**Hand-over note: visit to a chain of tile and stone merchants**

The chain sells and hires out tools to floor and kitchen fitters. They cut granite worktops, marble sills and floor tile on site, in straight lines, with a bare grinder whose depth wanders. The chain wants its own handheld marble cutter saw, with a mains cord, that rests on the work and is pushed along it.

What they ask for:

- 60,000 saws a year, at a factory cost of no more than 30 euros each.
- It takes the dry diamond blades they already stock: 115 mm across, 2 mm wide at the rim, 22.23 mm bore, to EN 13236. The rim may not pass 80 m/s.
- It cuts anything from 10 mm tile to 30 mm slab. The depth is set without tools and stays put with 150 N on the handle.
- No more than 3.5 kg with its 2 m cord. Without the cord it goes into their hire crate, 250 mm each way inside.
- It runs on 230 V, 50 Hz, from two-pin sockets with no earth, and often from a 2 kVA generator.
- EN 62841-1 applies, including its pull test on the cord. No opening may let a 12 mm test finger reach live metal.
- Cuts last minutes at full load, in thick stone dust. Any part that wears out before the saw does must be changeable on site with a screwdriver or spanners.

The maker builds corded power tools. Assembly is by hand at benches, and there is no line for electronic boards.

---

## What a 30 mm slab leaves under the spindle

The blade's radius is 57.5 mm, so a 30 mm cut puts the sole at most 27.5 mm below the spindle's centre. I aim for 34 mm, which leaves 4 mm for segment wear. The sole is then 23.5 mm down. The shoe takes 1.5 mm of that, so everything above it has 22 mm. The main bearing is 32 mm across and its boss 43 mm, which reaches 21.5 mm down and just fits.

I design for two loads: 150 N on the handle, and a pinched blade. I put the pinch at 4.7 N m on the spindle, about three times the running torque. That is an estimate, to be tested.

## Getting the motor out of the way

A series motor with brushes suits the cost aim and a shop without electronics. Its barrel is 84 mm across, which decides the layout.

| Choice | Taken | Alternative | Why it loses |
|---|---|---|---|
| Motor | series, brushed | brushless with controller | needs a board the maker cannot build, and costs more |
| Motor's place | crosswise, 23.5 mm above the spindle | on the spindle's own line | 57.5 − 42 − 1.5 = 14 mm of cut |
| | | lengthwise, with bevel gears | the axes meet, so a level motor again leaves 14 mm |
| Handle | loop over the motor | grip behind the body | 163 mm of shoe + 100 mm for a gloved hand = 263 mm, too long for the crate |
| Depth | shoe hinged at the front, one lock | straight slide | needs guiding and clamping at both ends, in grit |
| Blade guard | one casting with the gear case | separate sheet guard | more pieces and screws to fit by hand |

## Speed against the 80 m/s limit

The limit allows 80 / (π × 0.115) = 221 rev/s, or 13,290 rpm. An unloaded spindle at 13,000 rpm, or 78.3 m/s, looks safe but isn't. My speed estimate is good to about 5%, and mains can be 10% high: 78.3 × 1.05 × 1.10 = 90.4 m/s, at which a blade could burst. The spindle may therefore turn at no more than 13,290 / (1.05 × 1.10) = about 11,500 rpm.

One helical pair of 16 and 39 teeth brings the motor's 26,700 rpm down to 10,950, which is 66.0 m/s. That costs some cutting pace, but 17 and 38 teeth at the same centres could still reach 83 m/s. The motor needs about two fifths of the torque of a direct drive and can be smaller.

The same pair, at 23.73 mm centres, lifts the motor. In a pinch the teeth carry 4.7 N m / 16.83 mm = 279 N. The 22 degree helix turns that into 113 N of thrust, and the pinion's hand is chosen so that it pushes the front motor bearing onto its shoulder.

No governor holds the speed. The turns set the motor's: 135 on each pole, and 24 armature coils of 18. They may change after the first motors.

## Clamping a blade that tries to unscrew itself

Two 36 mm flanges grip the blade on a ring from 28 to 36 mm across. Flats on the spindle drive both. The M7 bolt is left-handed, so the blade's drag tightens it. At 8 N m it pulls 8 / (0.2 × 0.007) = 5.7 kN. Friction then holds 5,700 × 0.15 × 2 × 0.016 = 27 N m, well over the 4.7 N m pinch.

## No earth, yet a metal gear case

The bearings and hinge want metal, so the case can be touched and needs two layers of insulation behind it. An epoxy coat on both stacks is the first. The second is the plastic housing round the stator and, in the armature, a sleeve 1.5 mm thick between shaft and stack. It runs 8 mm past the winding at the front and past the commutator at the rear.

The cover's wall shuts the handle's wiring off from the case.

## A depth that stays where it is set

The body swings 25 degrees about a screw 67.5 mm ahead of the spindle. The cut runs from 34 mm down to 57.5 − (22.5 + 67.5 sin 25° + cos 25°) = 5.6 mm. A strap, curved 143 mm about that screw, passes under a wing bolt in the gear case.

Near full depth, 150 N at mid-grip acts 134 mm behind the hinge and asks 150 × 134 / 143 = 141 N of the strap. Finger torque of 1.5 N m gives about 1,200 N of clamp, and 0.15 friction on the cast pad alone holds 180 N. A push on the grip's rear end, 183 mm behind the hinge, asks 192 N, so there the friction under the bolt's sleeve must help. At full depth the guard's edge rests on the shoe, which takes the push directly.

## Cooling air in stone dust

Air enters at the motor's far end, about 180 mm from the blade. It passes the brushes and coils, goes through a baffle into a 68 mm fan, and leaves by nine windows in the gear case. The inlet slots are 3.5 mm wide and the windows 5.5 mm.

Each brush sits under a slotted cap that opens from outside.

## Making 60,000 a year

| Pieces | Material | Process | What it asks of the shape |
|---|---|---|---|
| Gear case, bearing box | aluminium A380 | die casting, then machined seats | draft, stock in the bores |
| Housing, handle cover, baffle, fan, cord clamp | PA6-GF30 V0 | injection moulding | even walls, draft, slides for the brush bores |
| Stator and armature stacks | electrical steel M400-50A | stamped 0.5 mm sheet, interlocked | one section all along |
| Field coils, armature winding | copper | wound in place | a mouth in every slot |
| Shaft sleeve | BMC | moulded between shaft and stack | notches to key it |
| Brush holders, caps | bakelite | thermoset moulding | no thin edges |
| Shaft, spindle | 42CrMo4 | turned, milled, hardened | steps that fall toward the ends |
| Pinion, gear | 16MnCr5 | hobbed, hardened | free run-out for the hob |
| Flanges; blade bolt | C10C; 23MnB4 | cold heading | round, stepped forms |
| Shoe, bracket, strap | DC01, zinc plated | stamping | bend radius of at least one thickness |
| Bearing cup; cord guard; button boot | NBR; CR; EPDM | rubber moulding | parts that stretch into place |
| Felt ring; gasket; slot wedges | felt; card; vulcanised fibre | die cutting | flat outlines |
| Brush guides; brush tags, contact plates | brass C260 | sawn from tube; blanked | one section all along; flat |
| Brush springs; lock sleeve | stainless steel 304; S235 | coiled wire; sawn tube | plain round forms |

Bearings, switch, capacitor, cord with plug, commutator, brushes, blade, keys, rings, wire splices, washers, nut and screws are bought.

## Putting it together by hand

1. Build the spindle into its bearing box, and the armature with its fan, bearings and pinion.
2. Fit brush holders, stator, splices and baffle into the housing. Wire the switch, clamp the cord and close the handle.
3. Grease the gear case and screw in the spindle unit. Turn the armature into mesh and screw the housing on.
4. Fit the brushes and caps, then the shoe, the depth lock and the blade.
5. Run in, check the direction and test the insulation. Crossed brush leads would reverse the motor, so no saw skips this step.

## Verdict on each target

| Target | Verdict |
|---|---|
| 30 euros | not costed; the brushed motor, single gear pair and one-piece case and guard serve it |
| 60,000 a year | not shown: the processes suit it, but bench time and tool capacity are to be worked out |
| 115 mm blade, 22.23 mm bore | met: 22.2 mm boss, 119 mm inside the guard, and 1.9 mm between a 2 mm rim and the shoe |
| 80 m/s | not shown yet: 66.0 m/s at 10,950 rpm, and 66.0 × 1.05 × 1.10 = 76.2 m/s if the motor runs 5% fast on mains 10% high, only 5% under the limit; the motor's speed is to be measured, and more turns must slow it if the rim can pass 80 m/s |
| 10 to 30 mm cut | met: 5.6 to 34 mm with a new blade; 30 mm is lost after 4 mm of wear |
| Depth set without tools | met: wing bolt |
| Depth holds 150 N | to be tested: 180 N of friction against 141 N at mid-grip, but 192 N at the grip's rear end; the sleeve's share is to be worked out first, and if it is too small, strap and pad need teeth |
| 3.5 kg | to be weighed: estimated at 3.0 to 3.3 kg with the cord |
| 250 mm crate | met: about 200 x 200 x 205 mm |
| 2 kVA generator | running met: 230 × 6.8 = 1,564 VA; starting to be tested |
| No earth | two layers in the layout; each saw to be tested |
| EN 62841-1, with its cord pull | to be tested |
| Minutes at full load, in dust | to be tested; the inlets have no filter |
| 12 mm finger | met: widest air opening 5.5 mm |
| Wear parts on site | met for brushes (screwdriver) and blade (two spanners); life of felt seal and bearings to be tested |

**Two weak spots still open**

- The lower part of the blade is bare when the saw is lifted, because there is no moving guard. One must be added, unless the chain agrees to a fixed guard and the standard allows it; I have yet to ask.
- The shaft's first critical speed is estimated near 34,000 rpm, not far above 26,700. A fast motor on high mains turns at 26,700 × 1.05 × 1.10 = 30,800 rpm, which leaves only a tenth. The critical speed must be worked out with the bearings' give before release, and the shaft thickened if the motor could reach it.

design.py (build123d, millimetres) builds the pieces and their assembly, and ends with product, the parts list, where each made piece names the folder of its shop programs. Its other words: bodies: what moves as one, the first standing still; joins: how the copies of a body hold; joints: a tree, each at 0 in the pose drawn; after: joints that move first; holds_by: the pair that keeps a setting, or hand, or load; flexible: thin and springy; stops: copies that meet at the end of a range; couples: gears, screws, belts and cables; order: each copy with the way it comes from, and how far; show: about six seconds of the product at work; stands: false if it is held, hung or bolted down; comes_out: pulls right out; in_place: wound, tied or threaded where it sits; yearly: how many are made in a year; spec: the ratings, loads, sizes and flows of such a product; turn: leaves its place by turning; lead: screwed in along its way; harnesses: wires and cables with their ends, holds and runs, cut to length. Part 1 of 2:

FILE: design.py
"""Corded marble cutter: 115 mm blade, 1,400 W series motor, one gear stage, hinged shoe."""
from functools import cache
from math import acos, atan, cos, degrees, pi, radians, sin, tan

from build123d import *


def polar(r, angle, about=(0, 0)):
    return about[0] + r * cos(radians(angle)), about[1] + r * sin(radians(angle))


# The saw's pieces are drawn as at full depth: X forward, Y up, Z from the blade toward the motor.
WALL, DRAFT, STOCK, PRESS, RACE_FIT = 2.5, 1, 0.5, 0.01, 0.006

# Blade and its clamp
BLADE_R, CORE_R, CORE_T, BLADE_BORE, KERF = 57.5, 49.5, 1.2, 22.23, 2
SEGMENTS, GULLET_R, GULLET_D, GULLET_W, SEGMENT_GAP = 9, 42.5, 5, 2, 4.5
FLANGE_R, FLANGE_T, RECESS_R, ARBOR_R, HUB_D, HUB_FLATS, HUB_Z, COLLAR_Z = 18, 5, 14, 11.1, 25, 21, -9, 5.2
INNER_FLANGE = [(0, -0.8), (ARBOR_R - 0.4, -0.8), (ARBOR_R, -0.4), (ARBOR_R, CORE_T), (ARBOR_R + 0.5, CORE_T + 0.5), (RECESS_R - 0.5, CORE_T + 0.5),
                (RECESS_R, CORE_T), (FLANGE_R, CORE_T), (FLANGE_R, COLLAR_Z - 0.8), (FLANGE_R - 0.8, COLLAR_Z), (0, COLLAR_Z)]
OUTER_FLANGE = [(0, HUB_Z), (HUB_D / 2 - 0.6, HUB_Z), (HUB_D / 2, HUB_Z + 0.6), (HUB_D / 2, -FLANGE_T), (FLANGE_R - 0.8, -FLANGE_T),
                (FLANGE_R, 0.8 - FLANGE_T), (FLANGE_R, 0), (RECESS_R, 0), (RECESS_R - 1, -1.2), (0, -1.2)]
NOSE_D, NOSE_FLATS, NOSE_Z, NOSE_PLAY, FLATS_PLAY, NOSE_THREAD = 14, 12, -6.5, 0.03, 0.1, 14.5
BOLT_D, BOLT_L, BOLT_HEX, BOLT_COLLAR, BOLT_COLLAR_T, BOLT_HEAD = 7, 15, 10, 16.5, 2, 6.5
BOLT_DISH = [(3.5, BOLT_HEAD), (2.8, BOLT_HEAD - 1), (0, BOLT_HEAD - 1)]

# Drive
BEARINGS = {"6002": (15, 32, 9), "606": (6, 17, 6), "629": (9, 26, 8), "608": (8, 22, 7)}
MODULE, PINION_TEETH, GEAR_TEETH, HELIX, BACKLASH, MOTOR_ANGLE = 0.8, 16, 39, 22, 0.06, 82  # 26,700 rpm down to 10,950
FACE_MODULE = MODULE / cos(radians(HELIX))
MOTOR_AT = polar(FACE_MODULE * (PINION_TEETH + GEAR_TEETH) / 2, MOTOR_ANGLE)
BOX_Z, EAR_FACE, FELT_Z, SEAT_Z, MAIN_Z, GEAR_Z, PINION_Z, INNER_Z = 6, 6.5, 7.2, 10, 9.5, 18.5, 24, 37
GEAR_BORE, GEAR_L, GEAR_FACE, GEAR_HUB, LEAD_IN = 12, 15.5, 9.5, 19, 0.3
PINION_BORE, PINION_L, PINION_FACE, PINION_HUB = 7, INNER_Z - PINION_Z, 10.5, 11.6
GEAR_KEY, PINION_KEY = (3, 3.7, 10, 2.5), (2, 2.6, 7, 1.8)  # DIN 6888: width, height, diameter, depth in the shaft
GEAR_KEY_Z, PINION_KEY_Z = GEAR_Z + 9.5, PINION_Z + 6.5
GEAR_CLIP, PINION_CLIP, BOX_CLIP = (11.5, 1.8, 1), (6.7, 1.4, 0.8), (33.7, -3.2, 1.2)  # groove, width outward, thickness
PINION_GROOVE_Z = PINION_Z - PINION_CLIP[2] - 0.1
COLLAR_D, FELT_SEAT, FELT_D, FELT_T, GASKET_T, GASKET_SET = 19, 27, 27.4, 2, 0.5, 0.45
O_RING, O_GROOVE_D, O_GROOVE_W, O_RING_Z = (25.5, 1.5), 28.4, 2, INNER_Z + 4  # grips the 629 when the warm seat lets go
BOX_D, SPIGOT_D, BOX_END, BOX_EAR, BOX_HOLE, BOX_SCREW_R, BOX_BOSS_Z = 43, 37, 22.5, 12, 5.5, 27, 25
BOX_SCREWS = [polar(BOX_SCREW_R, MOTOR_ANGLE + a) for a in (-90, 90)]
SPINDLE = [(NOSE_D - NOSE_PLAY, NOSE_Z), (COLLAR_D, COLLAR_Z), (15 + RACE_FIT, MAIN_Z), (GEAR_BORE + PRESS, GEAR_Z - 0.2),
           (8.5, INNER_Z - 1), (6 + RACE_FIT, INNER_Z), (0, INNER_Z + 5.5)]  # each diameter and where it begins

# Motor
VOLTS, WATTS, AMPS = 230, 1400, 6.8
FAN_Z, FAN_R, FAN_H, FAN_HUB, FAN_BLADES = 47.5, 34, 9, 12, 15
STACK_Z, STACK_L, STATOR_R, ROTOR_R, AIR_GAP, SLOTS = 80, 50, 36, 21, 0.5, 12
YOKE_R, HORN_R, POLE_W, COIL_END, COIL_EDGE, COIL_BACK, WINDING_END = 30, 23.5, 22, 15, 13, 29, 18
ROOT_R, TOOTH_W, WEDGE_W, WEDGE_T, WEDGE_R = 13.5, 3, 4, 0.5, ROTOR_R - 1.6
STATOR_TURN, STATOR_SCREW_R, STATOR_FIT = 45, 31, 0.08
STATOR_SCREWS = [polar(STATOR_SCREW_R, STATOR_TURN + a) for a in (0, 180)]  # between the poles, clear of the coils
LEAD_SWING = STATOR_TURN * SLOTS // 180 - 1  # bars by which each coil's pair trails its centre line: the poles' turn, less one bar of brush lead
COMMUTATOR_R, COMMUTATOR_BORE, COMMUTATOR_Z, COMMUTATOR_L = 14, 14, STACK_Z + STACK_L + WINDING_END, 16
SHAFT_D, NECK_D, NECK_Z, SLEEVE_D, COMMUTATOR_SEAT, CREEPAGE = 13, 11, COMMUTATOR_Z - 2, 16, COMMUTATOR_BORE + 0.06, 8
SLEEVE_Z, SLEEVE_END = STACK_Z - WINDING_END - CREEPAGE, COMMUTATOR_Z + COMMUTATOR_L + CREEPAGE
REAR_Z, CUP_T, CUP_MOUTH, WAVE_WASHER = SLEEVE_END + 0.5, 1.5, 2, (21, 16, 1)
CUP_L = BEARINGS["608"][2] + WAVE_WASHER[2]
SHAFT = [(PINION_BORE + PRESS, PINION_Z - 2.5), (9 + RACE_FIT, INNER_Z + 0.2), (SHAFT_D, INNER_Z + 8), (NECK_D, NECK_Z),
         (8 + RACE_FIT, REAR_Z), (0, REAR_Z + 7)]
BRUSH, BRUSH_L, BRUSH_Z, GUIDE, GUIDE_WALL = (10, 6), 13, 158, (11, 7), 0.4
GUIDE_R, HOLDER_R, WEB_R, CAP_R, CAP_H = 15.5, 20, 22.6, 38, 5.5  # from the motor's axis
HOLDER_D, HOLDER_FLANGE, CAP_D, SPRING_D, SPRING_WIRE = 20, 22.5, 16, 5.5, 0.45
SET_SCREWS, SET_SCREW_L = [(29.5, 0), (-29.5, 0)], 12  # lock the brush holders
SET_SCREW_Z = BRUSH_Z + HOLDER_D / 2 - 0.1 + SET_SCREW_L
BRASS_T, CONTACT_D, TAG_EYE, TAG_HOLE = 0.5, 14, 9.5, 1.5
GUIDE_END = CAP_R - BRASS_T
HOLDER_FLOOR, SPRING_L = GUIDE_END - 0.5, GUIDE_END - COMMUTATOR_R - BRUSH_L

# Gear case and guard
GUARD_R, GUARD_IN, LIP_R, LIP_FLAT, LIP_Z, BACK_Z, JOINT_Z = 62, 59.5, 40, 35, -14, 12, 54
FLARE_R, BOSS_END, TAIL_SEAT, WINDOW_Z, WINDOW_W = 65, 46.5, 6.4, 35, 5.5
WINDOWS, LOW_WINDOWS = [32, 50, 68, 131, 150], [238, 255, 272, 289]
GROOVES, GROOVE_AT, GROOVE_STEP = 8, 80, 10
LUG_D, LUG_Z, LUG_H, THREAD_L, LOW_LUG_R, LOW_LUGS = 10, 36, 8, 16.5, 47.5, (218, 310)
REGISTER_D, REGISTER_L = 7.5, 2  # centres the housing at each screw
CASE_SCREWS = [polar(51, 85), *(polar(LOW_LUG_R, a) for a in LOW_LUGS)]
TAIL = [(-57, 16.5), (-76, 17), (-83, 10), (-82, 3), (-76, 5.5), (-72, 5), (-57, 12.5)]

# Motor housing and handle
BARREL_R, BARREL_END, BAND_X, BAND_W, BAND_END_R = 42, 182.5, 47, 33, 14.5
VENT_W, VENT_PITCH, VENT_Z = 3.5, 5.8, BARREL_END - 9
BARREL_TOP = [(42.5, 75), (39.6, 128), (29.5, BARREL_END + 1)]
HANDLE = Pos(-MOTOR_AT[0], -MOTOR_AT[1], JOINT_Z) * Rot(0, 0, 25)  # the seam's plane, raked back about the spindle
POST_FRONT, POST_BACK, POST_HALF, POST_DOME = [(57, 21), (56.5, 90), (32, 147)], [(11, 151), (35.5, 90), (23, 38)], 16, (-35, 66)
# Sections of the grip: outer and inner point on the seam, and (half width, crown, corner radius)
GRIP = [((29, 144.5), (42, 107), (10.5, 1, 8)), ((17, 142), (27, 104.5), (13.5, 1, 10)), ((5, 138.5), (11, 101), (15, 1, 13)),
        ((-10, 137.5), (-5, 96.5), (16.5, 1, 15)), ((-27, 135), (-21, 93.5), (17, 1, 15)), ((-43, 129), (-33, 94), (16.5, 1, 14)),
        ((-57, 123), (-42, 94), (16, 2, 11)), ((-72, 118), (-47, 92.5), (15.5, 3, 6.5)), ((-82, 99), (-50, 88), (15.5, 4, 4.5)),
        ((-76, 76), (-50, 80), (15.5, 4, 4)), ((-64, 54), (-42, 66), (15, 4, 4)), ((-45, 34), (-28, 52), (15, 3.5, 4)),
        ((-22, 20), (-11, 42), (15, 3, 4))]
PAD_H, PAD_NOTCHES = 0.7, [(-6, 137), (-22, 135), (-36, 131), (-48, 127)]
POST_PAD, PAD_POINT = [(66, 91), (30, 111), (10, 155), (66, 155)], [(66, -2), (101, 13), (101, -2)]
GRIP_PAD = [(36, 116), (2, 118.5), (-16, 117), (-31, 113), (-43, 108.5)]
HANDLE_SEAT, HANDLE_SCREWS = 5, [(50, 84), (-9, 127), (-58, 112), (-46, 52)]
SWITCH, SWITCH_BOX, SWITCH_MID = Pos(26, 116) * Rot(0, 0, 10), (34, 16, 17), Pos(-10, 2.5)
TRIGGER_X, TRIGGER_L, TRIGGER_W, TRIGGER_TRAVEL, BUTTON_TRAVEL, BUTTON_D, BUTTON_Z, BOOT_D = -5, 20, 13, 5, 3, 9, -16, 13
CORD_AT, CORD_D, CORD_HOLE, CORD_SEAT, CORD_BOSS, CORD_BEND, CORD_DROOP = (-65, 93), 7, 13, 11, 9.5, 130, 24
LEAD_ANGLE, LEAD_NOTCH, HEEL = 58, 8, (-121, 42)

# Wiring
POLES, MAINS_IN, MOTOR_OUT, CAPACITOR_IN = {"L": 4, "N": -4}, (-27, -1.5), (11, -2), (11, 7)  # the switch's poles lie side by side
LOAD_BLOCK, LOAD_BLOCK_AT, ENTRY_D, ENTRY_L, PUSH_IN_D = (7, 9, 15), Pos(10.5, 2.5), 3.2, 5, 2.2
CAPACITOR, CAPACITOR_BOX = SWITCH * Pos(-12.5, 15), (14.5, 8.5, 18)
CORD_ANGLE, CORD_TURN, CORD_Z = 34, 25, -6  # the cord's bend from guard to clamp, and its level beyond the seam
CORD_BORE = (CORD_D, CORD_D - 0.2)  # the guard hugs the cord, and its tip closes on it against slurry
CORD_PLANE, CLAMP_X, CLAMP_Z, JACKET_END = Pos(*CORD_AT) * Rot(0, 0, CORD_ANGLE), 31, -4, 40
CLAMP, CLAMP_PITCH, CLAMP_W, CLAMP_T, CLAMP_TOOTH, CLAMP_SPIGOT = CORD_PLANE * Pos(CLAMP_X, 0, CLAMP_Z), 18, 8, 3.2, 1.6, (6.2, 1.2)
CLAMP_BED, CLAMP_ROOF = (CORD_Z - CLAMP_Z + side * CORD_D / 2 for side in (1, -1))
LEAD_D, TRAP_W, TRAP_T = 2.2, 2, 2  # a trap is a slot that grips the leads which are pressed into it
POST_TRAPS = [Pos(41.3, 94, 6), Pos(51, 58, 8.5)]  # the deeper of the two leads in each
WEB_TRAP, WEB_TRAP_W = Pos(WEB_R + 1.3, 15.2, 152), 2.6  # for a sleeved lead
SPLICE, SPLICE_D, SPLICE_BORE, SPLICE_L, SPLICE_RIB_Y = Pos(39.7, -9.6, 86), 7.6, 6.4, 20, -5.4  # the rib squeezes the splice's thin skirt by 0.2
COIL_LEAD_Z, TAPE_AT = 70, (41.5, 10, 100)
PIGTAIL_D, PIGTAIL_R, PIGTAIL_TURNS = 1.2, 1.5, 1.5  # coiled, with slack for 7 mm of brush wear

# Shoe and depth lock; the shoe's pieces are drawn with X across the saw, Y forward and Z up
DEPTH, RAISED, HINGE_AT, HINGE_Z, HINGE_W, HINGE_R, HINGE_HOLE = 34, 25, (67.5, -1), 16, 26, 7, 5.1
SOLE = DEPTH - BLADE_R
HINGE_H = HINGE_AT[1] - SOLE
SHOE_T, SHOE_W, SHOE_EDGE, SHOE_FRONT, SHOE_REAR, LIP_ANGLE, LIP_L = 1.5, 94, 3.5, 7.5, -147, 60, 3
SHOE_HOLES, SHOE_HOLE_D = [(-34.5, -27), (-41.5, -106)], 4.5
BEADS, BEAD_W, BEAD_R, BEAD_H = [((22, -9), 36, 0), ((14, -136), 52, 0), ((38, -72), 104, 90), ((12, -72), 104, 90)], 4, 1.5, 0.8
PLATE_T, EAR_HOLE, LOCATOR_D, LOCATOR_PITCH = 2, 5.2, 4, 10
BRACKET_FLOOR = HINGE_W + 0.4 - 2 * PLATE_T
STRAP_R, STRAP_W, STRAP_Z, STRAP_FOOT, STRAP_LOCATORS, STRAP_FROM = 143, 16, 21.5, 25, 14, -5.5
STRAP_RISE = (polar(STRAP_R - PLATE_T, STRAP_FROM)[1] + HINGE_H - SHOE_T - 2 * PLATE_T) / cos(radians(STRAP_FROM))  # the flat between its bends
STRAP_HEEL = polar(STRAP_RISE, STRAP_FROM - 90, polar(STRAP_R - PLATE_T, STRAP_FROM))[0]
SHOE_MID, PEG_D, PEG_H = SHOE_EDGE + SHOE_W / 2, LOCATOR_D - 0.1, 0.8
SHOE_PEGS = [at for s in (LOCATOR_PITCH / 2, -LOCATOR_PITCH / 2)  # half-shears that locate bracket and strap
             for at in ((HINGE_Z + HINGE_W / 2 - SHOE_MID + s, 0), (STRAP_Z - SHOE_MID, STRAP_LOCATORS - STRAP_HEEL + s))]
LOCK_ANGLE, SLOT_FROM, SLOT_W, LOCK_SLEEVE, WING_BOLT_L = 30.5, -3, 6.5, (12, 7, 16), 30
SLOT_TO = LOCK_ANGLE - degrees((SLOT_W - 6) / 2 / STRAP_R)
EAR_CUTTER, EAR_CUT_AT = 50, (HINGE_AT[0] + 16, HINGE_AT[1])  # saws the gap for the bracket's near ear
LOCK = Pos(*HINGE_AT, STRAP_Z) * Rot(0, 0, 180 - LOCK_ANGLE + RAISED) * Rot(0, 90, 0) * Pos(0, 0, STRAP_R)
LOCK_PAD = LOCK * Pos(Z=-0.05)


def turned(*points):
    """Round about Z, from the (radius, z) corners of its section."""
    with BuildPart() as p:
        with BuildSketch(Plane.XZ):
            Polygon(*points, align=None)
        revolve(axis=Axis.Z)
    return p.part


def ring(outer, inner, length, z=0):
    return turned((inner / 2, z), (outer / 2, z), (outer / 2, z + length), (inner / 2, z + length))


def peg(d, z0, z1, draft=DRAFT):
    """d across at z0, narrowing toward z1."""
    return turned((0, z0), (d / 2, z0), (d / 2 - abs(z1 - z0) * tan(radians(draft)), z1), (0, z1))


def block(length, width, z0, z1, draft=DRAFT, r=0):
    """length x width at z0, narrowing toward z1."""
    with BuildPart() as p:
        for z, less in ((z0, 0), (z1, abs(z1 - z0) * tan(radians(draft)))):
            with BuildSketch(Plane.XY.offset(z)) as s:
                Rectangle(length - 2 * less, width - 2 * less)
                if r:
                    fillet(s.vertices(), r - less)
        loft(ruled=True)
    return p.part


def shaft_outline(steps, edge=0.3):
    """The (radius, z) corners of a stepped shaft with broken edges."""
    points, before = [], 0
    for d, z in steps:
        r = d / 2
        points += [(before, z), (r - edge, z), (r, z + edge)] if r > before else [(before, z - edge), (before - edge, z), (r, z)]
        before = r
    return points


# Gear case

def hood(r, z0, z1, lean):
    """The guard's form: half a bevelled drum that runs on straight below the spindle."""
    with BuildPart() as p:
        with BuildSketch(Plane.XZ):
            Polygon((0, z0), (r - 6 - lean, z0), (r - lean, z0 + 4), (r, z1), (0, z1), align=None)
        revolve(axis=Axis.Z, revolution_arc=180)
        extrude(p.faces().filter_by(Plane.XZ), 30, dir=(0.02, -1, 0))
    return p.part


def box_flange(grow, z0, z1):
    with BuildPart() as p:
        with BuildSketch(Plane.XY.offset(z0)):
            Circle(BOX_D / 2 + grow)
            SlotCenterPoint((0, 0), BOX_SCREWS[0], BOX_EAR + 2 * grow)
        extrude(amount=z1 - z0)
    return p.part


def blade_room():
    """Narrows upward, for the slide that forms it."""
    with BuildPart() as p:
        with BuildSketch(Plane.YZ):
            Polygon((-30, LIP_Z + 1.7), (62, LIP_Z + 3), (62, BACK_Z - 3.6), (-30, BACK_Z - 2.3), align=None)
        extrude(amount=70, both=True)
        add(hood(GUARD_IN, LIP_Z + 1.5, BACK_Z, 0), mode=Mode.INTERSECT)
    return p.part


def guard():
    with BuildPart() as relief:  # name field, grooves and the arrow of rotation
        with BuildSketch(Plane.XY.offset(LIP_Z - 1)):
            Polygon((38, 7), (50, 1.5), (70, 1.5), polar(80, 40), polar(70, 69), polar(55, 69), polar(40, 60), align=None)
            Circle(LIP_R + 2.5, mode=Mode.SUBTRACT)
            with PolarLocations(0, GROOVES, GROOVE_AT, GROOVES * GROOVE_STEP):
                SlotArc(Edge.make_three_point_arc((42, -1.5), (52, 0.3), (64, 0)), 1.4)
            SlotArc(Edge.make_three_point_arc(*(polar(46.5, a) for a in (127, 136, 145))), 2.4)
            Polygon(polar(43.5, 144), polar(49.5, 144), polar(46.5, 154), align=None)
        extrude(amount=13)
        add(hood(GUARD_R - 0.4, LIP_Z + 0.4, BACK_Z, 0.5), mode=Mode.SUBTRACT)
    with BuildPart() as p:
        add(hood(GUARD_R, LIP_Z, BACK_Z, 0.5))
        with BuildSketch(Plane.XY.offset(LIP_Z)):  # its lower edge stops on the shoe at full depth
            Polygon((70, 70), (-70, 70), (-70, 13.5), (-50, 13.5), (-42, -9), (-14, SOLE + SHOE_T), (20, SOLE + SHOE_T), (40, -16), (70, -16), align=None)
        extrude(amount=BACK_Z - LIP_Z, mode=Mode.INTERSECT)
        with BuildSketch(Plane.XY.offset(BACK_Z)) as tail:
            Polygon(*TAIL, align=None)
            fillet(tail.vertices(), 1.5)
        extrude(amount=-21, taper=DRAFT)
        with BuildSketch(Plane.XY.offset(-9)):
            Polygon((-63, 14), (-70, 14), (-72, 3), (-63, 3), align=None)
            Polygon((-74, 14), (-84, 9), (-84, 2), (-76, 2), align=None)
        extrude(amount=3, mode=Mode.SUBTRACT)
        add(blade_room(), mode=Mode.SUBTRACT)
        with BuildSketch(Plane.XY.offset(LIP_Z)):  # opening in the lip
            Circle(LIP_R)
            split(bisect_by=Plane.XZ.offset(-LIP_FLAT))
            Polygon((-56, 13.5), (-56, -30), (60, -30), (60, -2), (48, -1.5), (42, 3), (36, 15), (-36, 15.5), align=None)
        extrude(amount=4, mode=Mode.SUBTRACT)
        with BuildSketch(Plane.YZ):  # the skirt slants back from the line of cut
            Polygon((-2, LIP_Z - 1), (-2, -9.5), (-30, 5), (-30, LIP_Z - 1), align=None)
        extrude(amount=70, both=True, mode=Mode.SUBTRACT)
        add(relief.part, mode=Mode.SUBTRACT)
    return p.part


def gear_room():
    """As cast, with stock in both bores and a lead-in to each."""
    r, seat = SPIGOT_D / 2 - 0.3, BEARINGS["606"][1] / 2 - 0.3
    return turned((0, SEAT_Z - 1), (r + 1.2, SEAT_Z - 1), (r, SEAT_Z + 1.2), (r - 0.4, INNER_Z - 0.5), (seat + 0.7, INNER_Z - 0.5), (seat, INNER_Z + 0.5),
                  (seat - 0.15, INNER_Z + 5.7), (6.5, INNER_Z + 5.7), (6.4, INNER_Z + 7), (0, INNER_Z + 7))


def cored_leads():
    """Pins from the motor side, for the holes that are drilled later."""
    return [Pos(*HINGE_AT) * peg(HINGE_HOLE - 0.3, HINGE_Z + HINGE_W, HINGE_Z + 11.5, 2),
            *(Pos(*MOTOR_AT) * Pos(*at) * peg(4, JOINT_Z + STOCK, LUG_Z) for at in CASE_SCREWS),
            *(Pos(*at) * peg(4, BOX_BOSS_Z, SEAT_Z - 0.3, 1.5) for at in BOX_SCREWS)]


def hinge_lead():
    return Pos(*HINGE_AT) * peg(HINGE_HOLE - 0.3, BACK_Z, BACK_Z + 14, 2)


def lock_lead():
    return Pos((LOCK * Pos(Z=-5)).position) * Rot(0, 90, 0) * peg(4, -6, 9.5, 2)


def lug_pockets():
    return [Pos(*MOTOR_AT) * Rot(0, 0, a) * Pos(LOW_LUG_R - 1.7, 0) * block(10, 6.6, BOX_Z, LUG_Z, 1.3, r=3.2) for a in LOW_LUGS]


def tail_pocket():
    return Pos(-69.5, 0, 6) * Rot(-90, 0, 0) * block(15, 19, 0, 14.3, 2, r=1.5)


@cache
def case_casting():
    top, grow = JOINT_Z + STOCK, (JOINT_Z - BACK_Z) * tan(radians(DRAFT))
    lug = Vector(MOTOR_AT) + Vector(CASE_SCREWS[0])
    with BuildPart() as room:  # round the fan
        with Locations(MOTOR_AT):
            add(peg(2 * (BARREL_R - WALL), top, BACK_Z))
            add(Pos(14 - BAND_X, 0) * block(20, BAND_W - 8, top, BACK_Z, r=2))
        add(turned((0, BACK_Z), (GUARD_R - WALL, BACK_Z), (FLARE_R - WALL, top), (0, top)), mode=Mode.INTERSECT)
        add(peg(BOX_D, BACK_Z, INNER_Z + 2), mode=Mode.SUBTRACT)
        add(peg(24, INNER_Z, BOSS_END, 2), mode=Mode.SUBTRACT)
        with Locations(MOTOR_AT):
            add(peg(33, BACK_Z, INNER_Z + 8), mode=Mode.SUBTRACT)
        with BuildPart(mode=Mode.SUBTRACT), Locations(Rot(0, 0, MOTOR_ANGLE) * Pos(-15, 0)):  # takes the box screws
            add(block(38.5, 90, BACK_Z, BOX_BOSS_Z))
            add(block(12.6, 90, BACK_Z, INNER_Z + 2))
            with Locations((8.7, 22.8), (8.7, -22.8)):
                add(peg(5, BOX_BOSS_Z, BACK_Z, 2), mode=Mode.SUBTRACT)
    with BuildPart() as p:
        with Locations(MOTOR_AT):
            add(peg(2 * (BARREL_R + grow), BACK_Z, top))
        add(turned((0, BACK_Z), (GUARD_R, BACK_Z), (FLARE_R, top), (0, top)), mode=Mode.INTERSECT)
        add(guard())
        add(peg(BOX_D, BACK_Z, INNER_Z + 2))
        with Locations(MOTOR_AT):
            add(Pos(11.5 - BAND_X, 0) * block(20 + 2 * grow, BAND_W - 1, BACK_Z, top, r=3))  # under the handle's heel
            add(Pos(BAND_X - 5, BAND_W / 2 - 3.5) * block(12, 8, BACK_Z, top, r=2.5))
        for at in CASE_SCREWS[1:]:
            with BuildSketch(Pos(*MOTOR_AT, BACK_Z)):
                SlotCenterPoint(Vector(at) * 0.9, at, LUG_D + 1.5)
            extrude(amount=top - BACK_Z, taper=DRAFT)
        with BuildSketch(Plane.XY.offset(top)):
            SlotCenterPoint(lug - (0, 6), lug, LUG_D + 0.6)
        extrude(amount=LUG_Z - top, taper=DRAFT)
        add(Pos(lug - (0, 7.3)) * block(6, 5, top, LUG_Z + 3.5, 2, r=1.5), mode=Mode.SUBTRACT)
        with BuildSketch(Plane.XY.offset(BACK_Z)):  # hinge lug
            Polygon((34.5, -1), polar(HINGE_R, -100, HINGE_AT), polar(HINGE_R, 50, HINGE_AT), (44, 23), (36, 10), align=None)
            with Locations(HINGE_AT):
                Circle(HINGE_R + 0.2)
        extrude(amount=HINGE_Z + HINGE_W - BACK_Z, taper=DRAFT)
        with BuildSketch(Plane.XY.offset(HINGE_Z + HINGE_W)) as pocket:
            Polygon((40, 0.5), (60, -3.7), (63, 6), (46.5, 17), align=None)
            fillet(pocket.vertices(), 1.7)
        extrude(amount=-HINGE_W - 2, taper=1.5, mode=Mode.SUBTRACT)
        with Locations(Pos(*HINGE_AT) * Rot(0, 0, RAISED - LOCK_ANGLE) * Pos(17.5 - STRAP_R, 0)):  # arm for the depth lock
            add(block(36, 12, BACK_Z, STRAP_Z + 7, r=1.5))
            with Locations((4, 0)):
                add(block(19, 7.5, STRAP_Z + 7, BACK_Z + WALL, 1.5, r=1.5), mode=Mode.SUBTRACT)
        add(room.part, mode=Mode.SUBTRACT)
        add(box_flange(0.5, BOX_Z, SEAT_Z - 0.3), mode=Mode.SUBTRACT)
        add(gear_room(), mode=Mode.SUBTRACT)
        with Locations(MOTOR_AT):
            add(peg(22, INNER_Z + 1, BACK_Z + 1), mode=Mode.SUBTRACT)
            add(peg(BEARINGS["629"][1] - 0.5, top, INNER_Z + 0.3), mode=Mode.SUBTRACT)
            add(peg(BEARINGS["629"][1] + 1.7, BOSS_END, INNER_Z + 6, 20), mode=Mode.SUBTRACT)  # lead-in
            for angles, z in ((WINDOWS, WINDOW_Z), (LOW_WINDOWS, INNER_Z + 2)):
                with Locations(*(Rot(0, 0, a) * Pos(BARREL_R, 0) for a in angles)):
                    add(block(9, WINDOW_W, top, z, 1.5), mode=Mode.SUBTRACT)
        add([*cored_leads(), hinge_lead(), lock_lead(), tail_pocket()], mode=Mode.SUBTRACT)
        add(lug_pockets(), mode=Mode.SUBTRACT)
    return p.part


def make_gear_case():
    with BuildPart() as p:
        add(case_casting())
        split(bisect_by=Plane.XY.offset(JOINT_Z), keep=Keep.BOTTOM)
        add(box_flange(0.5, BOX_Z, SEAT_Z), mode=Mode.SUBTRACT)
        add(peg(SPIGOT_D, SEAT_Z, INNER_Z - 2, 0), mode=Mode.SUBTRACT)  # runs on past the gear, to clear its teeth
        add(peg(BEARINGS["606"][1], INNER_Z - 1, INNER_Z + TAIL_SEAT, 0), mode=Mode.SUBTRACT)  # ISO 15 seat, 606, floating
        with Locations(MOTOR_AT):
            add(peg(BEARINGS["629"][1], INNER_Z, BOSS_END, 0), mode=Mode.SUBTRACT)  # ISO 15 seat, 629
            add(ring(O_GROOVE_D, 0, O_GROOVE_W, O_RING_Z - O_GROOVE_W / 2), mode=Mode.SUBTRACT)
            with Locations(*CASE_SCREWS):
                add(peg(REGISTER_D, JOINT_Z, JOINT_Z - REGISTER_L, 0), mode=Mode.SUBTRACT)
                add(peg(5, JOINT_Z, JOINT_Z - THREAD_L, 0), mode=Mode.SUBTRACT)
                add(peg(4.2, JOINT_Z, LUG_Z - 0.5, 0), mode=Mode.SUBTRACT)
        with Locations(*BOX_SCREWS):
            add(peg(5, SEAT_Z, BOX_BOSS_Z, 0), mode=Mode.SUBTRACT)
        with Locations(HINGE_AT):
            add(peg(HINGE_HOLE, BACK_Z, JOINT_Z, 0), mode=Mode.SUBTRACT)
        with Locations(EAR_CUT_AT):
            add(peg(EAR_CUTTER, BACK_Z, HINGE_Z, 0), mode=Mode.SUBTRACT)
        with Locations(LOCK_PAD):
            Box(STRAP_W + 3, 16, 3, align=(Align.CENTER, Align.CENTER, Align.MIN), mode=Mode.SUBTRACT)
            add(peg(6, 0, -14, 0), mode=Mode.SUBTRACT)
    return p.part


def make_bearing_box():
    seat = BEARINGS["6002"][1]
    with BuildPart() as p:
        add(box_flange(0, EAR_FACE, SEAT_Z - GASKET_SET))
        add(ring(SPIGOT_D - 0.02, 0, BOX_END - BOX_Z, BOX_Z))
        for d, z in ((COLLAR_D + 1, BOX_Z), (FELT_SEAT, FELT_Z), (seat, MAIN_Z)):  # ISO 15 seat, 6002
            add(peg(d, z, BOX_END, 0), mode=Mode.SUBTRACT)
        add(ring(BOX_CLIP[0], 0, BOX_CLIP[2] + 0.1, GEAR_Z), mode=Mode.SUBTRACT)  # groove for a DIN 472 ring
        add(peg(seat + 2 * LEAD_IN, BOX_END, BOX_END - 1, 45), mode=Mode.SUBTRACT)
        with Locations(*BOX_SCREWS):
            Hole(BOX_HOLE / 2)
    return p.part


def make_felt_ring():  # oiled; tight in its seat, and only brushes the collar
    return ring(FELT_D, COLLAR_D, FELT_T)


def make_gasket():
    with BuildPart() as p:
        add(box_flange(0.1, 0, GASKET_T))
        Hole(SPIGOT_D / 2)
        with Locations(*BOX_SCREWS):
            Hole(BOX_HOLE / 2)
    return p.part


# Motor housing and handle

def post(inset):
    """One side of the handle's front post, from a little behind the seam."""
    with BuildPart() as dome:
        with BuildSketch(Plane.XZ):
            with BuildLine():
                flat = Polyline((118, -5), (0, -5), (0, POST_HALF - inset), (84, POST_HALF - inset))
                TangentArc(flat @ 1, flat @ 0, tangent=flat % 1)
            make_face()
        revolve(axis=Axis.Z)
    with BuildPart() as p:
        with BuildSketch(Plane.XY.offset(-1.5)) as s:
            with BuildLine():
                front, back = ThreePointArc(*POST_FRONT), ThreePointArc(*POST_BACK)
                Line(front @ 1, back @ 0)
                Line(back @ 1, front @ 0)
            make_face()
            fillet(s.vertices(), 6.5)
            if inset:
                offset(amount=-inset)
        extrude(amount=POST_HALF + 3, taper=8)
        add(Pos(*POST_DOME) * Rot(0, 0, 180) * dome.part, mode=Mode.INTERSECT)
        if inset < WALL:
            fillet(p.edges().filter_by(lambda e: e.bounding_box().min.Z > 0), 3 - inset)
    return p.part


def grip(inset):
    """One side of the grip and its heel, from a little behind the seam."""
    rails = [Edge.make_spline(points, parameters=list(range(len(GRIP)))) for points in zip(*GRIP)]
    sections, steps = [], 2 * len(GRIP) - 2
    for step in range(steps + 1):
        outer, inner, (half, crown, r) = (Vector(rail.geom_adaptor().Value(step / 2)) for rail in rails)
        across = inner - outer
        a, b = inset, across.length - inset
        with BuildLine(Plane(outer, across, across.cross(Vector(0, 0, 1)))) as side:
            FilletPolyline((a, -1), (a + crown, half - inset), (b - crown, half - inset), (b, -1), radius=r - inset)
        skin = Edge.make_spline([side.wire() @ (k / 14) for k in range(15)], parameters=list(range(15)))
        sections.append(Wire([skin, Edge.make_line(skin @ 1, skin @ 0)]))
    return Solid.make_loft(sections)


@cache
def handle_half():
    with BuildPart() as post_pad:
        with BuildSketch():
            Polygon(*POST_PAD, align=None)
        extrude(amount=20, both=True)
        with BuildSketch(Plane.YZ.offset(50)):  # runs down the front to a point on the seam
            Polygon(*PAD_POINT, align=None)
        extrude(amount=16, dir=(1, 0, 0))
        add(post(-PAD_H), mode=Mode.INTERSECT)
    with BuildPart() as grip_pad:
        with BuildSketch(Plane.XY.offset(-0.5)):
            with BuildLine():
                Spline(*GRIP_PAD)
                Polyline(GRIP_PAD[-1], (-68, 132), (0, 155), (25, 150), GRIP_PAD[0])
            make_face()
            with Locations(*PAD_NOTCHES):
                Ellipse(9.5, 3.5, rotation=110, mode=Mode.SUBTRACT)
        extrude(amount=20, dir=(0, 0, 1))
        add(grip(-PAD_H), mode=Mode.INTERSECT)
    with BuildPart() as p:
        for body in (grip(0), grip_pad.part, post(0) + post_pad.part):
            add(body)
        split(bisect_by=Plane.XY)
    return p.part


def handle_room():
    """Inside either half, with the crossed ribs that cradle switch and capacitor."""
    with BuildPart() as p:
        add(post(WALL))
        add(grip(WALL))
        with BuildPart(mode=Mode.SUBTRACT):
            with Locations(SWITCH * SWITCH_MID):
                add(Pos(5, 0) * block(SWITCH_BOX[0] + 15, 2, 18, 3))
                add(Pos(-12, 0) * block(2, 50, 18, 3))
                add(Pos(7, 19) * block(2, 28, 18, 6))  # takes the pull on the trigger, and lets the capacitor's leads by
            with Locations(CAPACITOR):
                add([block(19, 2, 18, 6), Pos(0, 5) * block(2, 10, 18, 3)])
            for place, (length, width, height) in ((SWITCH * SWITCH_MID, SWITCH_BOX), (SWITCH * LOAD_BLOCK_AT, LOAD_BLOCK), (CAPACITOR, CAPACITOR_BOX)):
                with Locations(place):
                    Box(length + 0.2, width + 0.2, height, mode=Mode.SUBTRACT)
    return p.part


def clamp_spigot(play=0):
    """On each of the cord clamp's bosses; it locates the clamp before the screws go in."""
    return peg(CLAMP_SPIGOT[0] + play, 0, -CLAMP_SPIGOT[1], 10)


def clamp_seat():
    """Two screw bosses, tied to the wall, and a rib between them on which the cord lies."""
    with BuildPart() as p, Locations(CLAMP):
        add(block(2.2, CLAMP_PITCH, 18 - CLAMP_Z, CLAMP_BED, 0.5))
        with PolarLocations(CLAMP_PITCH / 2, 2, 90):
            add([peg(CLAMP_W, 18 - CLAMP_Z, 0), clamp_spigot(), Pos(6, 0) * block(8, 1.8, 18 - CLAMP_Z, 1 - CLAMP_Z)])
    return p.part


def trap(width, depth):
    """A slot for leads along X, the deepest on the origin, with a flared mouth at -depth."""
    floor, neck = width / 2 - 0.1, width / 2
    with BuildPart() as p:
        with BuildSketch(Plane.YZ) as s:
            Polygon((0, LEAD_D / 2), (0, -depth - 0.1), (neck + 0.7, -depth - 0.1), (neck, 1.2 - depth), (floor, LEAD_D / 2), align=None)
            mirror(about=Plane.YZ)
            fillet(s.vertices().group_by(Axis.Y)[-1], 0.6)
        extrude(amount=1.5, both=True)
    return p.part


def trigger_window():
    return SWITCH * Pos(TRIGGER_X, -15) * block(TRIGGER_L + 1.2, 16, -1, TRIGGER_W / 2 + 0.4)


def barrel(inset):
    """The motor's shell, with a wire channel along each side that ends round a brush cap."""
    r, end = BARREL_R - inset, BARREL_END - inset
    with BuildPart() as band:
        with BuildSketch(Pos(BAND_X - inset, 0, JOINT_Z) * Rot(0, -1.5, 0) * Plane.YZ.location):
            w, tip, length = BAND_W / 2 - inset, BAND_END_R - inset, BRUSH_Z - JOINT_Z
            with BuildLine():
                sides = Polyline((-tip, length), (-w, -5), (w, -5), (tip, length))
                TangentArc(sides @ 1, sides @ 0, tangent=sides % 1)
            make_face()
        extrude(amount=-20)
        fillet(band.faces().sort_by(Axis.X)[-1].edges(), 3.5 - inset)
    with BuildPart() as p:
        with BuildSketch(Plane.YZ):
            with BuildLine():
                top = ThreePointArc(*((y - inset, z) for y, z in BARREL_TOP))
                Polyline(top @ 1, (-50, BARREL_END + 1), (-50, 50), (50, 50), top @ 0)
            make_face()
        extrude(amount=50, both=True)
        with BuildSketch(Plane.XZ):
            with BuildLine():
                side = Polyline((r - 3.5, end), (0, end), (0, JOINT_Z - 1), (r, JOINT_Z - 1), (r - 1.2, 120))
                TangentArc(side @ 1, side @ 0, tangent=side % 1)
            make_face()
        revolve(axis=Axis.Z, mode=Mode.INTERSECT)
        fillet(p.edges().filter_by(GeomType.BSPLINE), 20 - inset)  # blends the sloping top in
        fillet(p.faces().sort_by(Axis.Z)[-1].edges(), 6 - inset)
        with PolarLocations(0, 2):
            add(band.part)
    return p.part


def vents():
    with BuildPart() as p, GridLocations(VENT_PITCH, 40, 6, 2):
        add(block(VENT_W, 8, BARREL_END - WALL - 0.5, BARREL_END + 1, 3, r=1.5))
    return p.part


def edge_vents():
    """Air inlets that run round the end's edge behind each brush cap; the middle ones stop short of the set screw."""
    with BuildPart() as p:
        for length, apart in ((27, 3 * VENT_PITCH), (11.5, VENT_PITCH)):
            with GridLocations(80, apart, 2, 2):
                add(block(length, VENT_W, BARREL_END + 1, VENT_Z, r=1.5))
    return p.part


def brush_bore(end):
    return Pos(0, 0, BRUSH_Z) * Rot(0, 90, 0) * peg(HOLDER_D + 0.3, WEB_R - 0.5, end, 0)


def make_motor_housing():
    floor, stack_end, web_edge = BARREL_END - WALL, STACK_Z + STACK_L, BRUSH_Z - 12.5
    with BuildPart() as motor_room:
        add(barrel(WALL))
        with BuildPart(mode=Mode.SUBTRACT):  # ribs that lead the stator in, grip it all along and seat it
            with PolarLocations(STATOR_R + 2, 4, 45):
                add(block(10, 3.4, floor, STACK_Z - 3, 0.5))
            add(peg(2 * STATOR_R - STATOR_FIT, STACK_Z - 3, stack_end, 0), mode=Mode.SUBTRACT)
            add(peg(2 * STATOR_R + 2, STACK_Z - 3, STACK_Z + 1, 20), mode=Mode.SUBTRACT)
        with PolarLocations(STATOR_SCREW_R, 2, STATOR_TURN):  # bosses for the stator screws, tied to the wall
            add([peg(9.6, floor, stack_end, 0.6), Pos(6, 0) * block(12, 5.5, floor, stack_end, 0.5)], mode=Mode.SUBTRACT)
        with PolarLocations(WEB_R + 1.3, 2):  # webs that carry the brush holders
            add(block(2.8, 70, floor, web_edge, 0.5), mode=Mode.SUBTRACT)
        with PolarLocations(0, 2):  # a trap keeps each brush lead off the armature, and a rib in its channel holds its splice
            add(WEB_TRAP * trap(WEB_TRAP_W, WEB_TRAP.position.Z - web_edge))
            add(Pos(BAND_X - 4, SPLICE_RIB_Y) * block(9, 2.5, BRUSH_Z + 12, SPLICE.position.Z - 2, 0.5), mode=Mode.SUBTRACT)
        with PolarLocations(SET_SCREWS[0][0] - 1, 2):
            add(block(10.6, 8.4, floor, BRUSH_Z + 8, r=2), mode=Mode.SUBTRACT)
        with GridLocations(HOLDER_R + WEB_R + 1, 17, 2, 2):  # ledges that keep the holders' flanges square
            add(block(3.6, 2.5, floor, BRUSH_Z + HOLDER_FLANGE / 2 + 0.1), mode=Mode.SUBTRACT)
        add(turned((12.4, floor), (15.2, floor), (15, REAR_Z - CUP_MOUTH), (12.5, REAR_Z - CUP_MOUTH)), mode=Mode.SUBTRACT)
        add(peg(24.8, floor, REAR_Z + CUP_L))
    with BuildPart() as grip_room:
        with Locations(HANDLE):
            add(handle_room())
            with Locations(*HANDLE_SCREWS):
                add(peg(12.6, 18, -2), mode=Mode.SUBTRACT)
            with Locations(CORD_AT):
                add(peg(CORD_HOLE + 6, 18, CORD_SEAT), mode=Mode.SUBTRACT)
            add(clamp_seat(), mode=Mode.SUBTRACT)
            for place in POST_TRAPS:  # ribs across the post keep the field leads below the seam
                depth = place.position.Z - 0.5
                add(place * Rot(0, 0, 90) * (Pos(0, -4) * block(TRAP_T, 24, 18 - depth, -depth) - trap(TRAP_W, depth)), mode=Mode.SUBTRACT)
        add(peg(2 * BARREL_R + 2.6, JOINT_Z + 18, JOINT_Z - 2), mode=Mode.SUBTRACT)
        add(block(2 * BAND_X + 1, BAND_W + 1, JOINT_Z + 18, JOINT_Z - 2, r=3), mode=Mode.SUBTRACT)
        with Locations(CASE_SCREWS[0]):
            add(Pos(0, -4) * block(14.6, 22.6, JOINT_Z + 18, JOINT_Z - 2, r=7), mode=Mode.SUBTRACT)
    with BuildPart() as p:
        add(barrel(0))
        split(bisect_by=Plane.XY.offset(JOINT_Z))
        with Locations(HANDLE):
            add(handle_half())
            with Locations(CORD_AT):
                add(peg(CORD_HOLE + 5, CORD_SEAT, CORD_SEAT + CORD_BOSS))
        for at in CASE_SCREWS:
            with BuildSketch(Plane.XY.offset(JOINT_Z)):
                SlotCenterPoint(Vector(at) * 0.9, at, LUG_D + 0.5)
            extrude(amount=LUG_H, taper=DRAFT)
        add(motor_room.part, mode=Mode.SUBTRACT)
        add(grip_room.part, mode=Mode.SUBTRACT)
        add(HANDLE * clamp_seat().split(Plane.XY, Keep.BOTTOM))  # stands into the cover
        add(peg(2 * (BARREL_R - WALL + 1), JOINT_Z, JOINT_Z + 1.5), mode=Mode.SUBTRACT)  # rebate for the baffle
        with Locations(*CASE_SCREWS):
            add(peg(5.6, JOINT_Z + LUG_H, JOINT_Z), mode=Mode.SUBTRACT)
            add(ring(REGISTER_D - 0.2, 5.4, 0.4 - REGISTER_L, JOINT_Z))
        with Locations(CASE_SCREWS[0]):
            add(peg(11, JOINT_Z + 20, JOINT_Z + LUG_H), mode=Mode.SUBTRACT)
            add([Pos(0.5, -6.8) * block(7.5, 3.4, JOINT_Z, JOINT_Z + LUG_H - WALL, 2, r=1),  # cored from both sides
                 Pos(0.3, -5.3) * block(9, 7, JOINT_Z + 20, JOINT_Z + LUG_H, r=1)], mode=Mode.SUBTRACT)
        with Locations(*STATOR_SCREWS):
            add(peg(3.4, stack_end, stack_end + 15.6, 0.5), mode=Mode.SUBTRACT)
            add(peg(6, BARREL_END, stack_end + 18), mode=Mode.SUBTRACT)
        with Locations(*SET_SCREWS):
            add(peg(4.6, BARREL_END, SET_SCREW_Z), mode=Mode.SUBTRACT)
            add(peg(3.6, SET_SCREW_Z, BRUSH_Z + 8, 0.6), mode=Mode.SUBTRACT)
        with Locations(HANDLE):
            with Locations(*HANDLE_SCREWS):
                add(turned((0, 0), (4.4, 0), (4.35, 1.5), (2.25, 1.5), (2.3, HANDLE_SEAT), (4.2, HANDLE_SEAT), (4.5, 20), (0, 20)), mode=Mode.SUBTRACT)
            with Locations(CLAMP), GridLocations(0, CLAMP_PITCH, 1, 2):
                add([peg(3.6, -CLAMP_T, 0, 0.5), peg(2.8, 0, 15, 0.5)], mode=Mode.SUBTRACT)
        with PolarLocations(0, 2):
            add(brush_bore(BAND_X), mode=Mode.SUBTRACT)
        add([*housing_openings(), edge_vents()], mode=Mode.SUBTRACT)
    return p.part


def housing_openings():
    """Air inlets, trigger, cord, and the leads' way from the handle to the motor."""
    return [*vents().solids(), HANDLE * trigger_window(), HANDLE * Pos(*CORD_AT) * peg(CORD_HOLE, CORD_SEAT - 1, 21, 0.5),
            Rot(0, 0, LEAD_ANGLE) * Pos(BARREL_R - 1, 0) * block(7, LEAD_NOTCH, JOINT_Z - 1, JOINT_Z + 11, 3)]


def cover_openings():
    """Trigger and lock button."""
    return [HANDLE * trigger_window().mirror(Plane.XY), HANDLE * SWITCH * peg(BOOT_D, -8, -18, 0.5)]


def case_room(grow):
    """What the gear case's rim, side channels and top lug take from the cover's feet."""
    top = JOINT_Z + 2
    return [peg(2 * (BARREL_R + 0.9 + grow), LUG_Z, top), block(2 * (BAND_X - 0.5 + grow), BAND_W + 2 * grow, LUG_Z, top, r=2),
            Pos(*CASE_SCREWS[0]) * Pos(0, -6) * block(LUG_D + 2 + 2 * grow, 24 + 2 * grow, LUG_Z, top, r=5.8 + grow)]


def make_handle_cover():
    with BuildPart() as half:
        add(handle_half())
        with Locations(SWITCH):
            add(peg(BOOT_D + 8, 0, 16, 8))
        with BuildPart(mode=Mode.SUBTRACT):
            add(handle_room())
            with Locations(*HANDLE_SCREWS):
                add(peg(9.2, 18, -2), mode=Mode.SUBTRACT)
            for wall in case_room(WALL):  # shuts the wiring off from the metal and the fan's blast
                add((HANDLE.inverse() * wall).mirror(Plane.XY), mode=Mode.SUBTRACT)
        with Locations(*HANDLE_SCREWS):  # spigots that locate the cover
            add(peg(8.5, 0, -1.5))
            add(peg(3.4, -1.5, 11.8, 0.5), mode=Mode.SUBTRACT)
    with BuildPart() as p:
        add(HANDLE * half.part.mirror(Plane.XY))
        for opening in cover_openings() + case_room(0):
            add(opening, mode=Mode.SUBTRACT)
        with BuildSketch(Rot(0, 0, LEAD_ANGLE - 14) * Plane.XZ.location), Locations((BARREL_R + 2.1, JOINT_Z)):  # laps the seam under the leads
            Trapezoid(1.7, 4, 88, align=(Align.CENTER, Align.MIN))
        revolve(axis=Axis.Z, revolution_arc=28)
        add(Pos(HEEL[0] + 1, HEEL[1]) * block(2, 6, JOINT_Z, JOINT_Z - 1.8))  # land for the gate
    return p.part


def make_baffle():
    r = BARREL_R - WALL
    with BuildPart() as p:
        add(block(2 * (BAND_X - WALL) - 0.4, BAND_W - 2 * WALL - 0.6, 0, 1.5, r=1.2))  # ears that close the wire channels
        with PolarLocations(r + 1, 1, LEAD_ANGLE):  # covers the gear case's edge in the leads' notch
            add(block(5, LEAD_NOTCH - 0.5, 0, 1.5, 3))
        Hole(r - 1)
        add(turned((r + 0.8, 0), (r + 0.8, 1.5), (r - 0.5, 1.5), (r - 2.5, 6), (26, 6), (26, 4.5), (r - 3.5, 4.5), (r - 1.5, 0)))
    return p.part


def clamp_groove():
    with BuildPart() as p:
        with BuildSketch(Plane.YZ) as s:
            Trapezoid(CORD_D + 1.4, -CLAMP_ROOF, 80, rotation=180, align=(Align.CENTER, Align.MIN))
            fillet(s.vertices().group_by(Axis.Y)[0], 2.5)
        extrude(amount=40, both=True)
    return p.part


def make_cord_clamp():  # a saddle, whose screw heads lie low enough for the cover
    with BuildPart() as p:
        add(block(CLAMP_W + 1, CLAMP_PITCH + CLAMP_W + 1, 0, -CLAMP_T, r=4))
        add(block(CLAMP_W, CLAMP_PITCH - 7.2, 0, CLAMP_ROOF - WALL, r=1))
        add(clamp_groove(), mode=Mode.SUBTRACT)
        with GridLocations(4.6, 0, 2, 1):  # blunt teeth that squeeze the jacket by a fifth over the housing's rib
            add(block(2.4, CORD_D + 1.5, CLAMP_ROOF - 0.5, CLAMP_ROOF + CLAMP_TOOTH, 15))
        with GridLocations(0, CLAMP_PITCH, 1, 2):
            add([peg(4, 0, -CLAMP_T), clamp_spigot(0.3)], mode=Mode.SUBTRACT)
    return p.part


def droop(part):
    """A place along the cord guard's bend, from 0 to 1."""
    return Pos(0, -CORD_BEND, 11) * Rot(CORD_DROOP * part, 0, 0) * Pos(0, CORD_BEND, 0)


def cord_way(root, tip):
    with BuildPart() as p:
        for part in (0, 1 / 3, 2 / 3, 1):
            with BuildSketch(droop(part)):
                Circle((root + (tip - root) * part) / 2)
        loft()
        add(peg(root, -WALL, 11, 0))
    return p.part


def cord_bore():
    """The guard's bore, with a bell mouth in which the cord begins its bend to the clamp."""
    r, start = CORD_BORE[0] / 2, CORD_Z + CORD_TURN - CORD_SEAT
    with BuildPart() as p:
        add(cord_way(*CORD_BORE))
        with BuildSketch(Plane.XZ):
            Polygon((0, -WALL), (CORD_D, -WALL), (CORD_D, start), (0, start), align=None)
            with Locations((CORD_TURN, start)):
                Circle(CORD_TURN - r, mode=Mode.SUBTRACT)
        revolve(axis=Axis.Z)
    return p.part


def make_cord_guard():
    with BuildPart() as p:
        add(cord_way(CORD_HOLE + 0.7, 10.5))
        add(peg(CORD_HOLE + 4, -WALL, 0, 0))
        add(peg(CORD_HOLE + 2.5, CORD_BOSS, CORD_BOSS + 1.2, 30))
        add(cord_bore(), mode=Mode.SUBTRACT)
    return p.part


def make_button_boot():
    with BuildPart() as p:
        add(ring(BOOT_D + 0.2, BUTTON_D + 0.4, -10.5))
        add(ring(BOOT_D + 0.2, BUTTON_D - 1.5, -4))  # stretched over the switch's collar
        chamfer(p.faces().sort_by(Axis.Z)[0].outer_wire().edges(), 0.8)
    return p.part

# Motor

def make_stator_stack():
    with BuildPart() as p:
        with BuildSketch():
            Circle(STATOR_R)
            Circle(YOKE_R, mode=Mode.SUBTRACT)
            Circle(HORN_R)
            Rectangle(2 * HORN_R + 2, 24, mode=Mode.SUBTRACT)
            Rectangle(POLE_W, 2 * YOKE_R + 2)
            Circle(ROTOR_R + AIR_GAP, mode=Mode.SUBTRACT)
            with PolarLocations(STATOR_SCREW_R - 1, 2):  # the yoke keeps its width round each hole
                Circle(4.5)
            with PolarLocations(STATOR_SCREW_R, 2):
                Circle(2.25, mode=Mode.SUBTRACT)
        extrude(amount=STACK_L)
    return p.part


def make_field_coil():  # wound on the stack's epoxy coat
    with BuildPart() as p:
        add(ring(2 * YOKE_R, 2 * ROTOR_R + 1.6, STACK_L + 2 * COIL_END, -COIL_END))
        fillet(p.edges().filter_by(GeomType.CIRCLE), 2.5)
        with BuildSketch(Plane.XY.offset(-COIL_END)):
            Polygon((-40, COIL_EDGE), (40, COIL_EDGE), (40, COIL_BACK), (-40, COIL_BACK), align=None)
        extrude(amount=STACK_L + 2 * COIL_END, mode=Mode.INTERSECT)
        with BuildSketch():
            Circle(HORN_R)
            Rectangle(POLE_W, 2 * STATOR_R)
        extrude(amount=STACK_L, mode=Mode.SUBTRACT)
    return p.part


def rotor_teeth():
    with BuildSketch() as s:
        Circle(ROOT_R)
        with PolarLocations(ROTOR_R - 5, SLOTS):
            Rectangle(9, TOOTH_W)
    return s.sketch


def rotor_bore():
    """With two notches, which the sleeve fills."""
    with BuildSketch() as s:
        Circle(SLEEVE_D / 2)
        with PolarLocations(SLEEVE_D / 2 - 0.7, 2):
            Circle(1.5)
    return s.sketch


def make_armature_stack():
    with BuildPart() as p:
        with BuildSketch():
            Circle(ROTOR_R)
            Circle(ROTOR_R - 1, mode=Mode.SUBTRACT)
            with PolarLocations(ROTOR_R, SLOTS, 180 / SLOTS):
                Rectangle(5, 2, mode=Mode.SUBTRACT)
            add(rotor_teeth())
            add(rotor_bore(), mode=Mode.SUBTRACT)
        extrude(amount=STACK_L)
    return p.part


def make_armature_winding():  # wound on the stack's epoxy coat
    with BuildPart() as p:
        add(peg(2 * ROTOR_R - 2, -WINDING_END, STACK_L + WINDING_END, 0))
        fillet(p.edges().filter_by(GeomType.CIRCLE), 7)
        Hole(SLEEVE_D / 2 + 0.03)
        extrude(rotor_teeth(), STACK_L, mode=Mode.SUBTRACT)
        with PolarLocations(WEDGE_R + 1, SLOTS, 180 / SLOTS):
            Box(2, WEDGE_W, 3 * STACK_L, mode=Mode.SUBTRACT)
    return p.part


def make_slot_wedge():
    return block(STACK_L, WEDGE_W, 0, WEDGE_T, 0, r=0.5)


def make_shaft_sleeve():  # the second insulation, moulded between shaft and stack
    with BuildPart() as p:
        add(peg(SLEEVE_D, SLEEVE_Z, COMMUTATOR_Z, 0))
        add(peg(COMMUTATOR_SEAT, COMMUTATOR_Z, SLEEVE_END, 0))
        chamfer(p.edges().sort_by(Axis.Z)[-1], LEAD_IN)
        extrude(Pos(Z=STACK_Z) * rotor_bore(), STACK_L)
        add(turned(*shaft_outline(SHAFT)), mode=Mode.SUBTRACT)
    return p.part


def make_fan():
    with BuildPart() as p:
        add(peg(2 * FAN_R, 0, 2))
        add(peg(SLEEVE_D + 4, 0, FAN_HUB))
        with PolarLocations(FAN_R - 7.5, FAN_BLADES):
            add(block(14, 1.5, 2, FAN_H))
        Hole(SHAFT_D / 2 - 0.05)
        add(peg(SLEEVE_D + 0.5, FAN_HUB, SLEEVE_Z - FAN_Z), mode=Mode.SUBTRACT)
    return p.part


def make_bearing_cup():  # its coned mouth finds the bearing as the housing goes on
    r = BEARINGS["608"][1] / 2
    bore, rim = r - 0.2, r + CUP_T + 0.1
    return turned((r + 0.8, -CUP_MOUTH), (rim, -CUP_MOUTH), (rim, CUP_L - 0.6), (rim - 0.5, CUP_L), (bore, CUP_L), (bore, 0))


def make_brush_holder():
    top = CAP_R + CAP_H
    with BuildPart() as p:
        add(block(HOLDER_FLANGE, HOLDER_FLANGE + 2, WEB_R, HOLDER_R, r=2))  # takes the spring's push and the cap's torque
        add(peg(HOLDER_D, WEB_R, top, 0.6))
        add(peg(CAP_D, HOLDER_FLOOR, top, 0), mode=Mode.SUBTRACT)  # M16 x 1
        Box(*GUIDE, 2 * top, mode=Mode.SUBTRACT)
    return p.part


def make_brush_guide():
    with BuildPart() as p:
        with BuildSketch(Plane.XY.offset(GUIDE_R)):
            Rectangle(*GUIDE)
            Rectangle(*(side - 2 * GUIDE_WALL for side in GUIDE), mode=Mode.SUBTRACT)
        extrude(amount=GUIDE_END - GUIDE_R)
    return p.part


def make_brush_tag():  # soldered round the guide; the brush lead is soldered into its eye
    with BuildPart() as p:
        with BuildSketch() as s:
            Rectangle(*(side + 4 for side in GUIDE))
            Rectangle(5, TAG_EYE + 2.5, align=(Align.CENTER, Align.MIN))
            fillet(s.vertices(), 1)
            Rectangle(*(side + 0.06 for side in GUIDE), mode=Mode.SUBTRACT)
            with Locations((0, TAG_EYE)):
                Circle(TAG_HOLE / 2, mode=Mode.SUBTRACT)
        extrude(amount=BRASS_T)
    return p.part
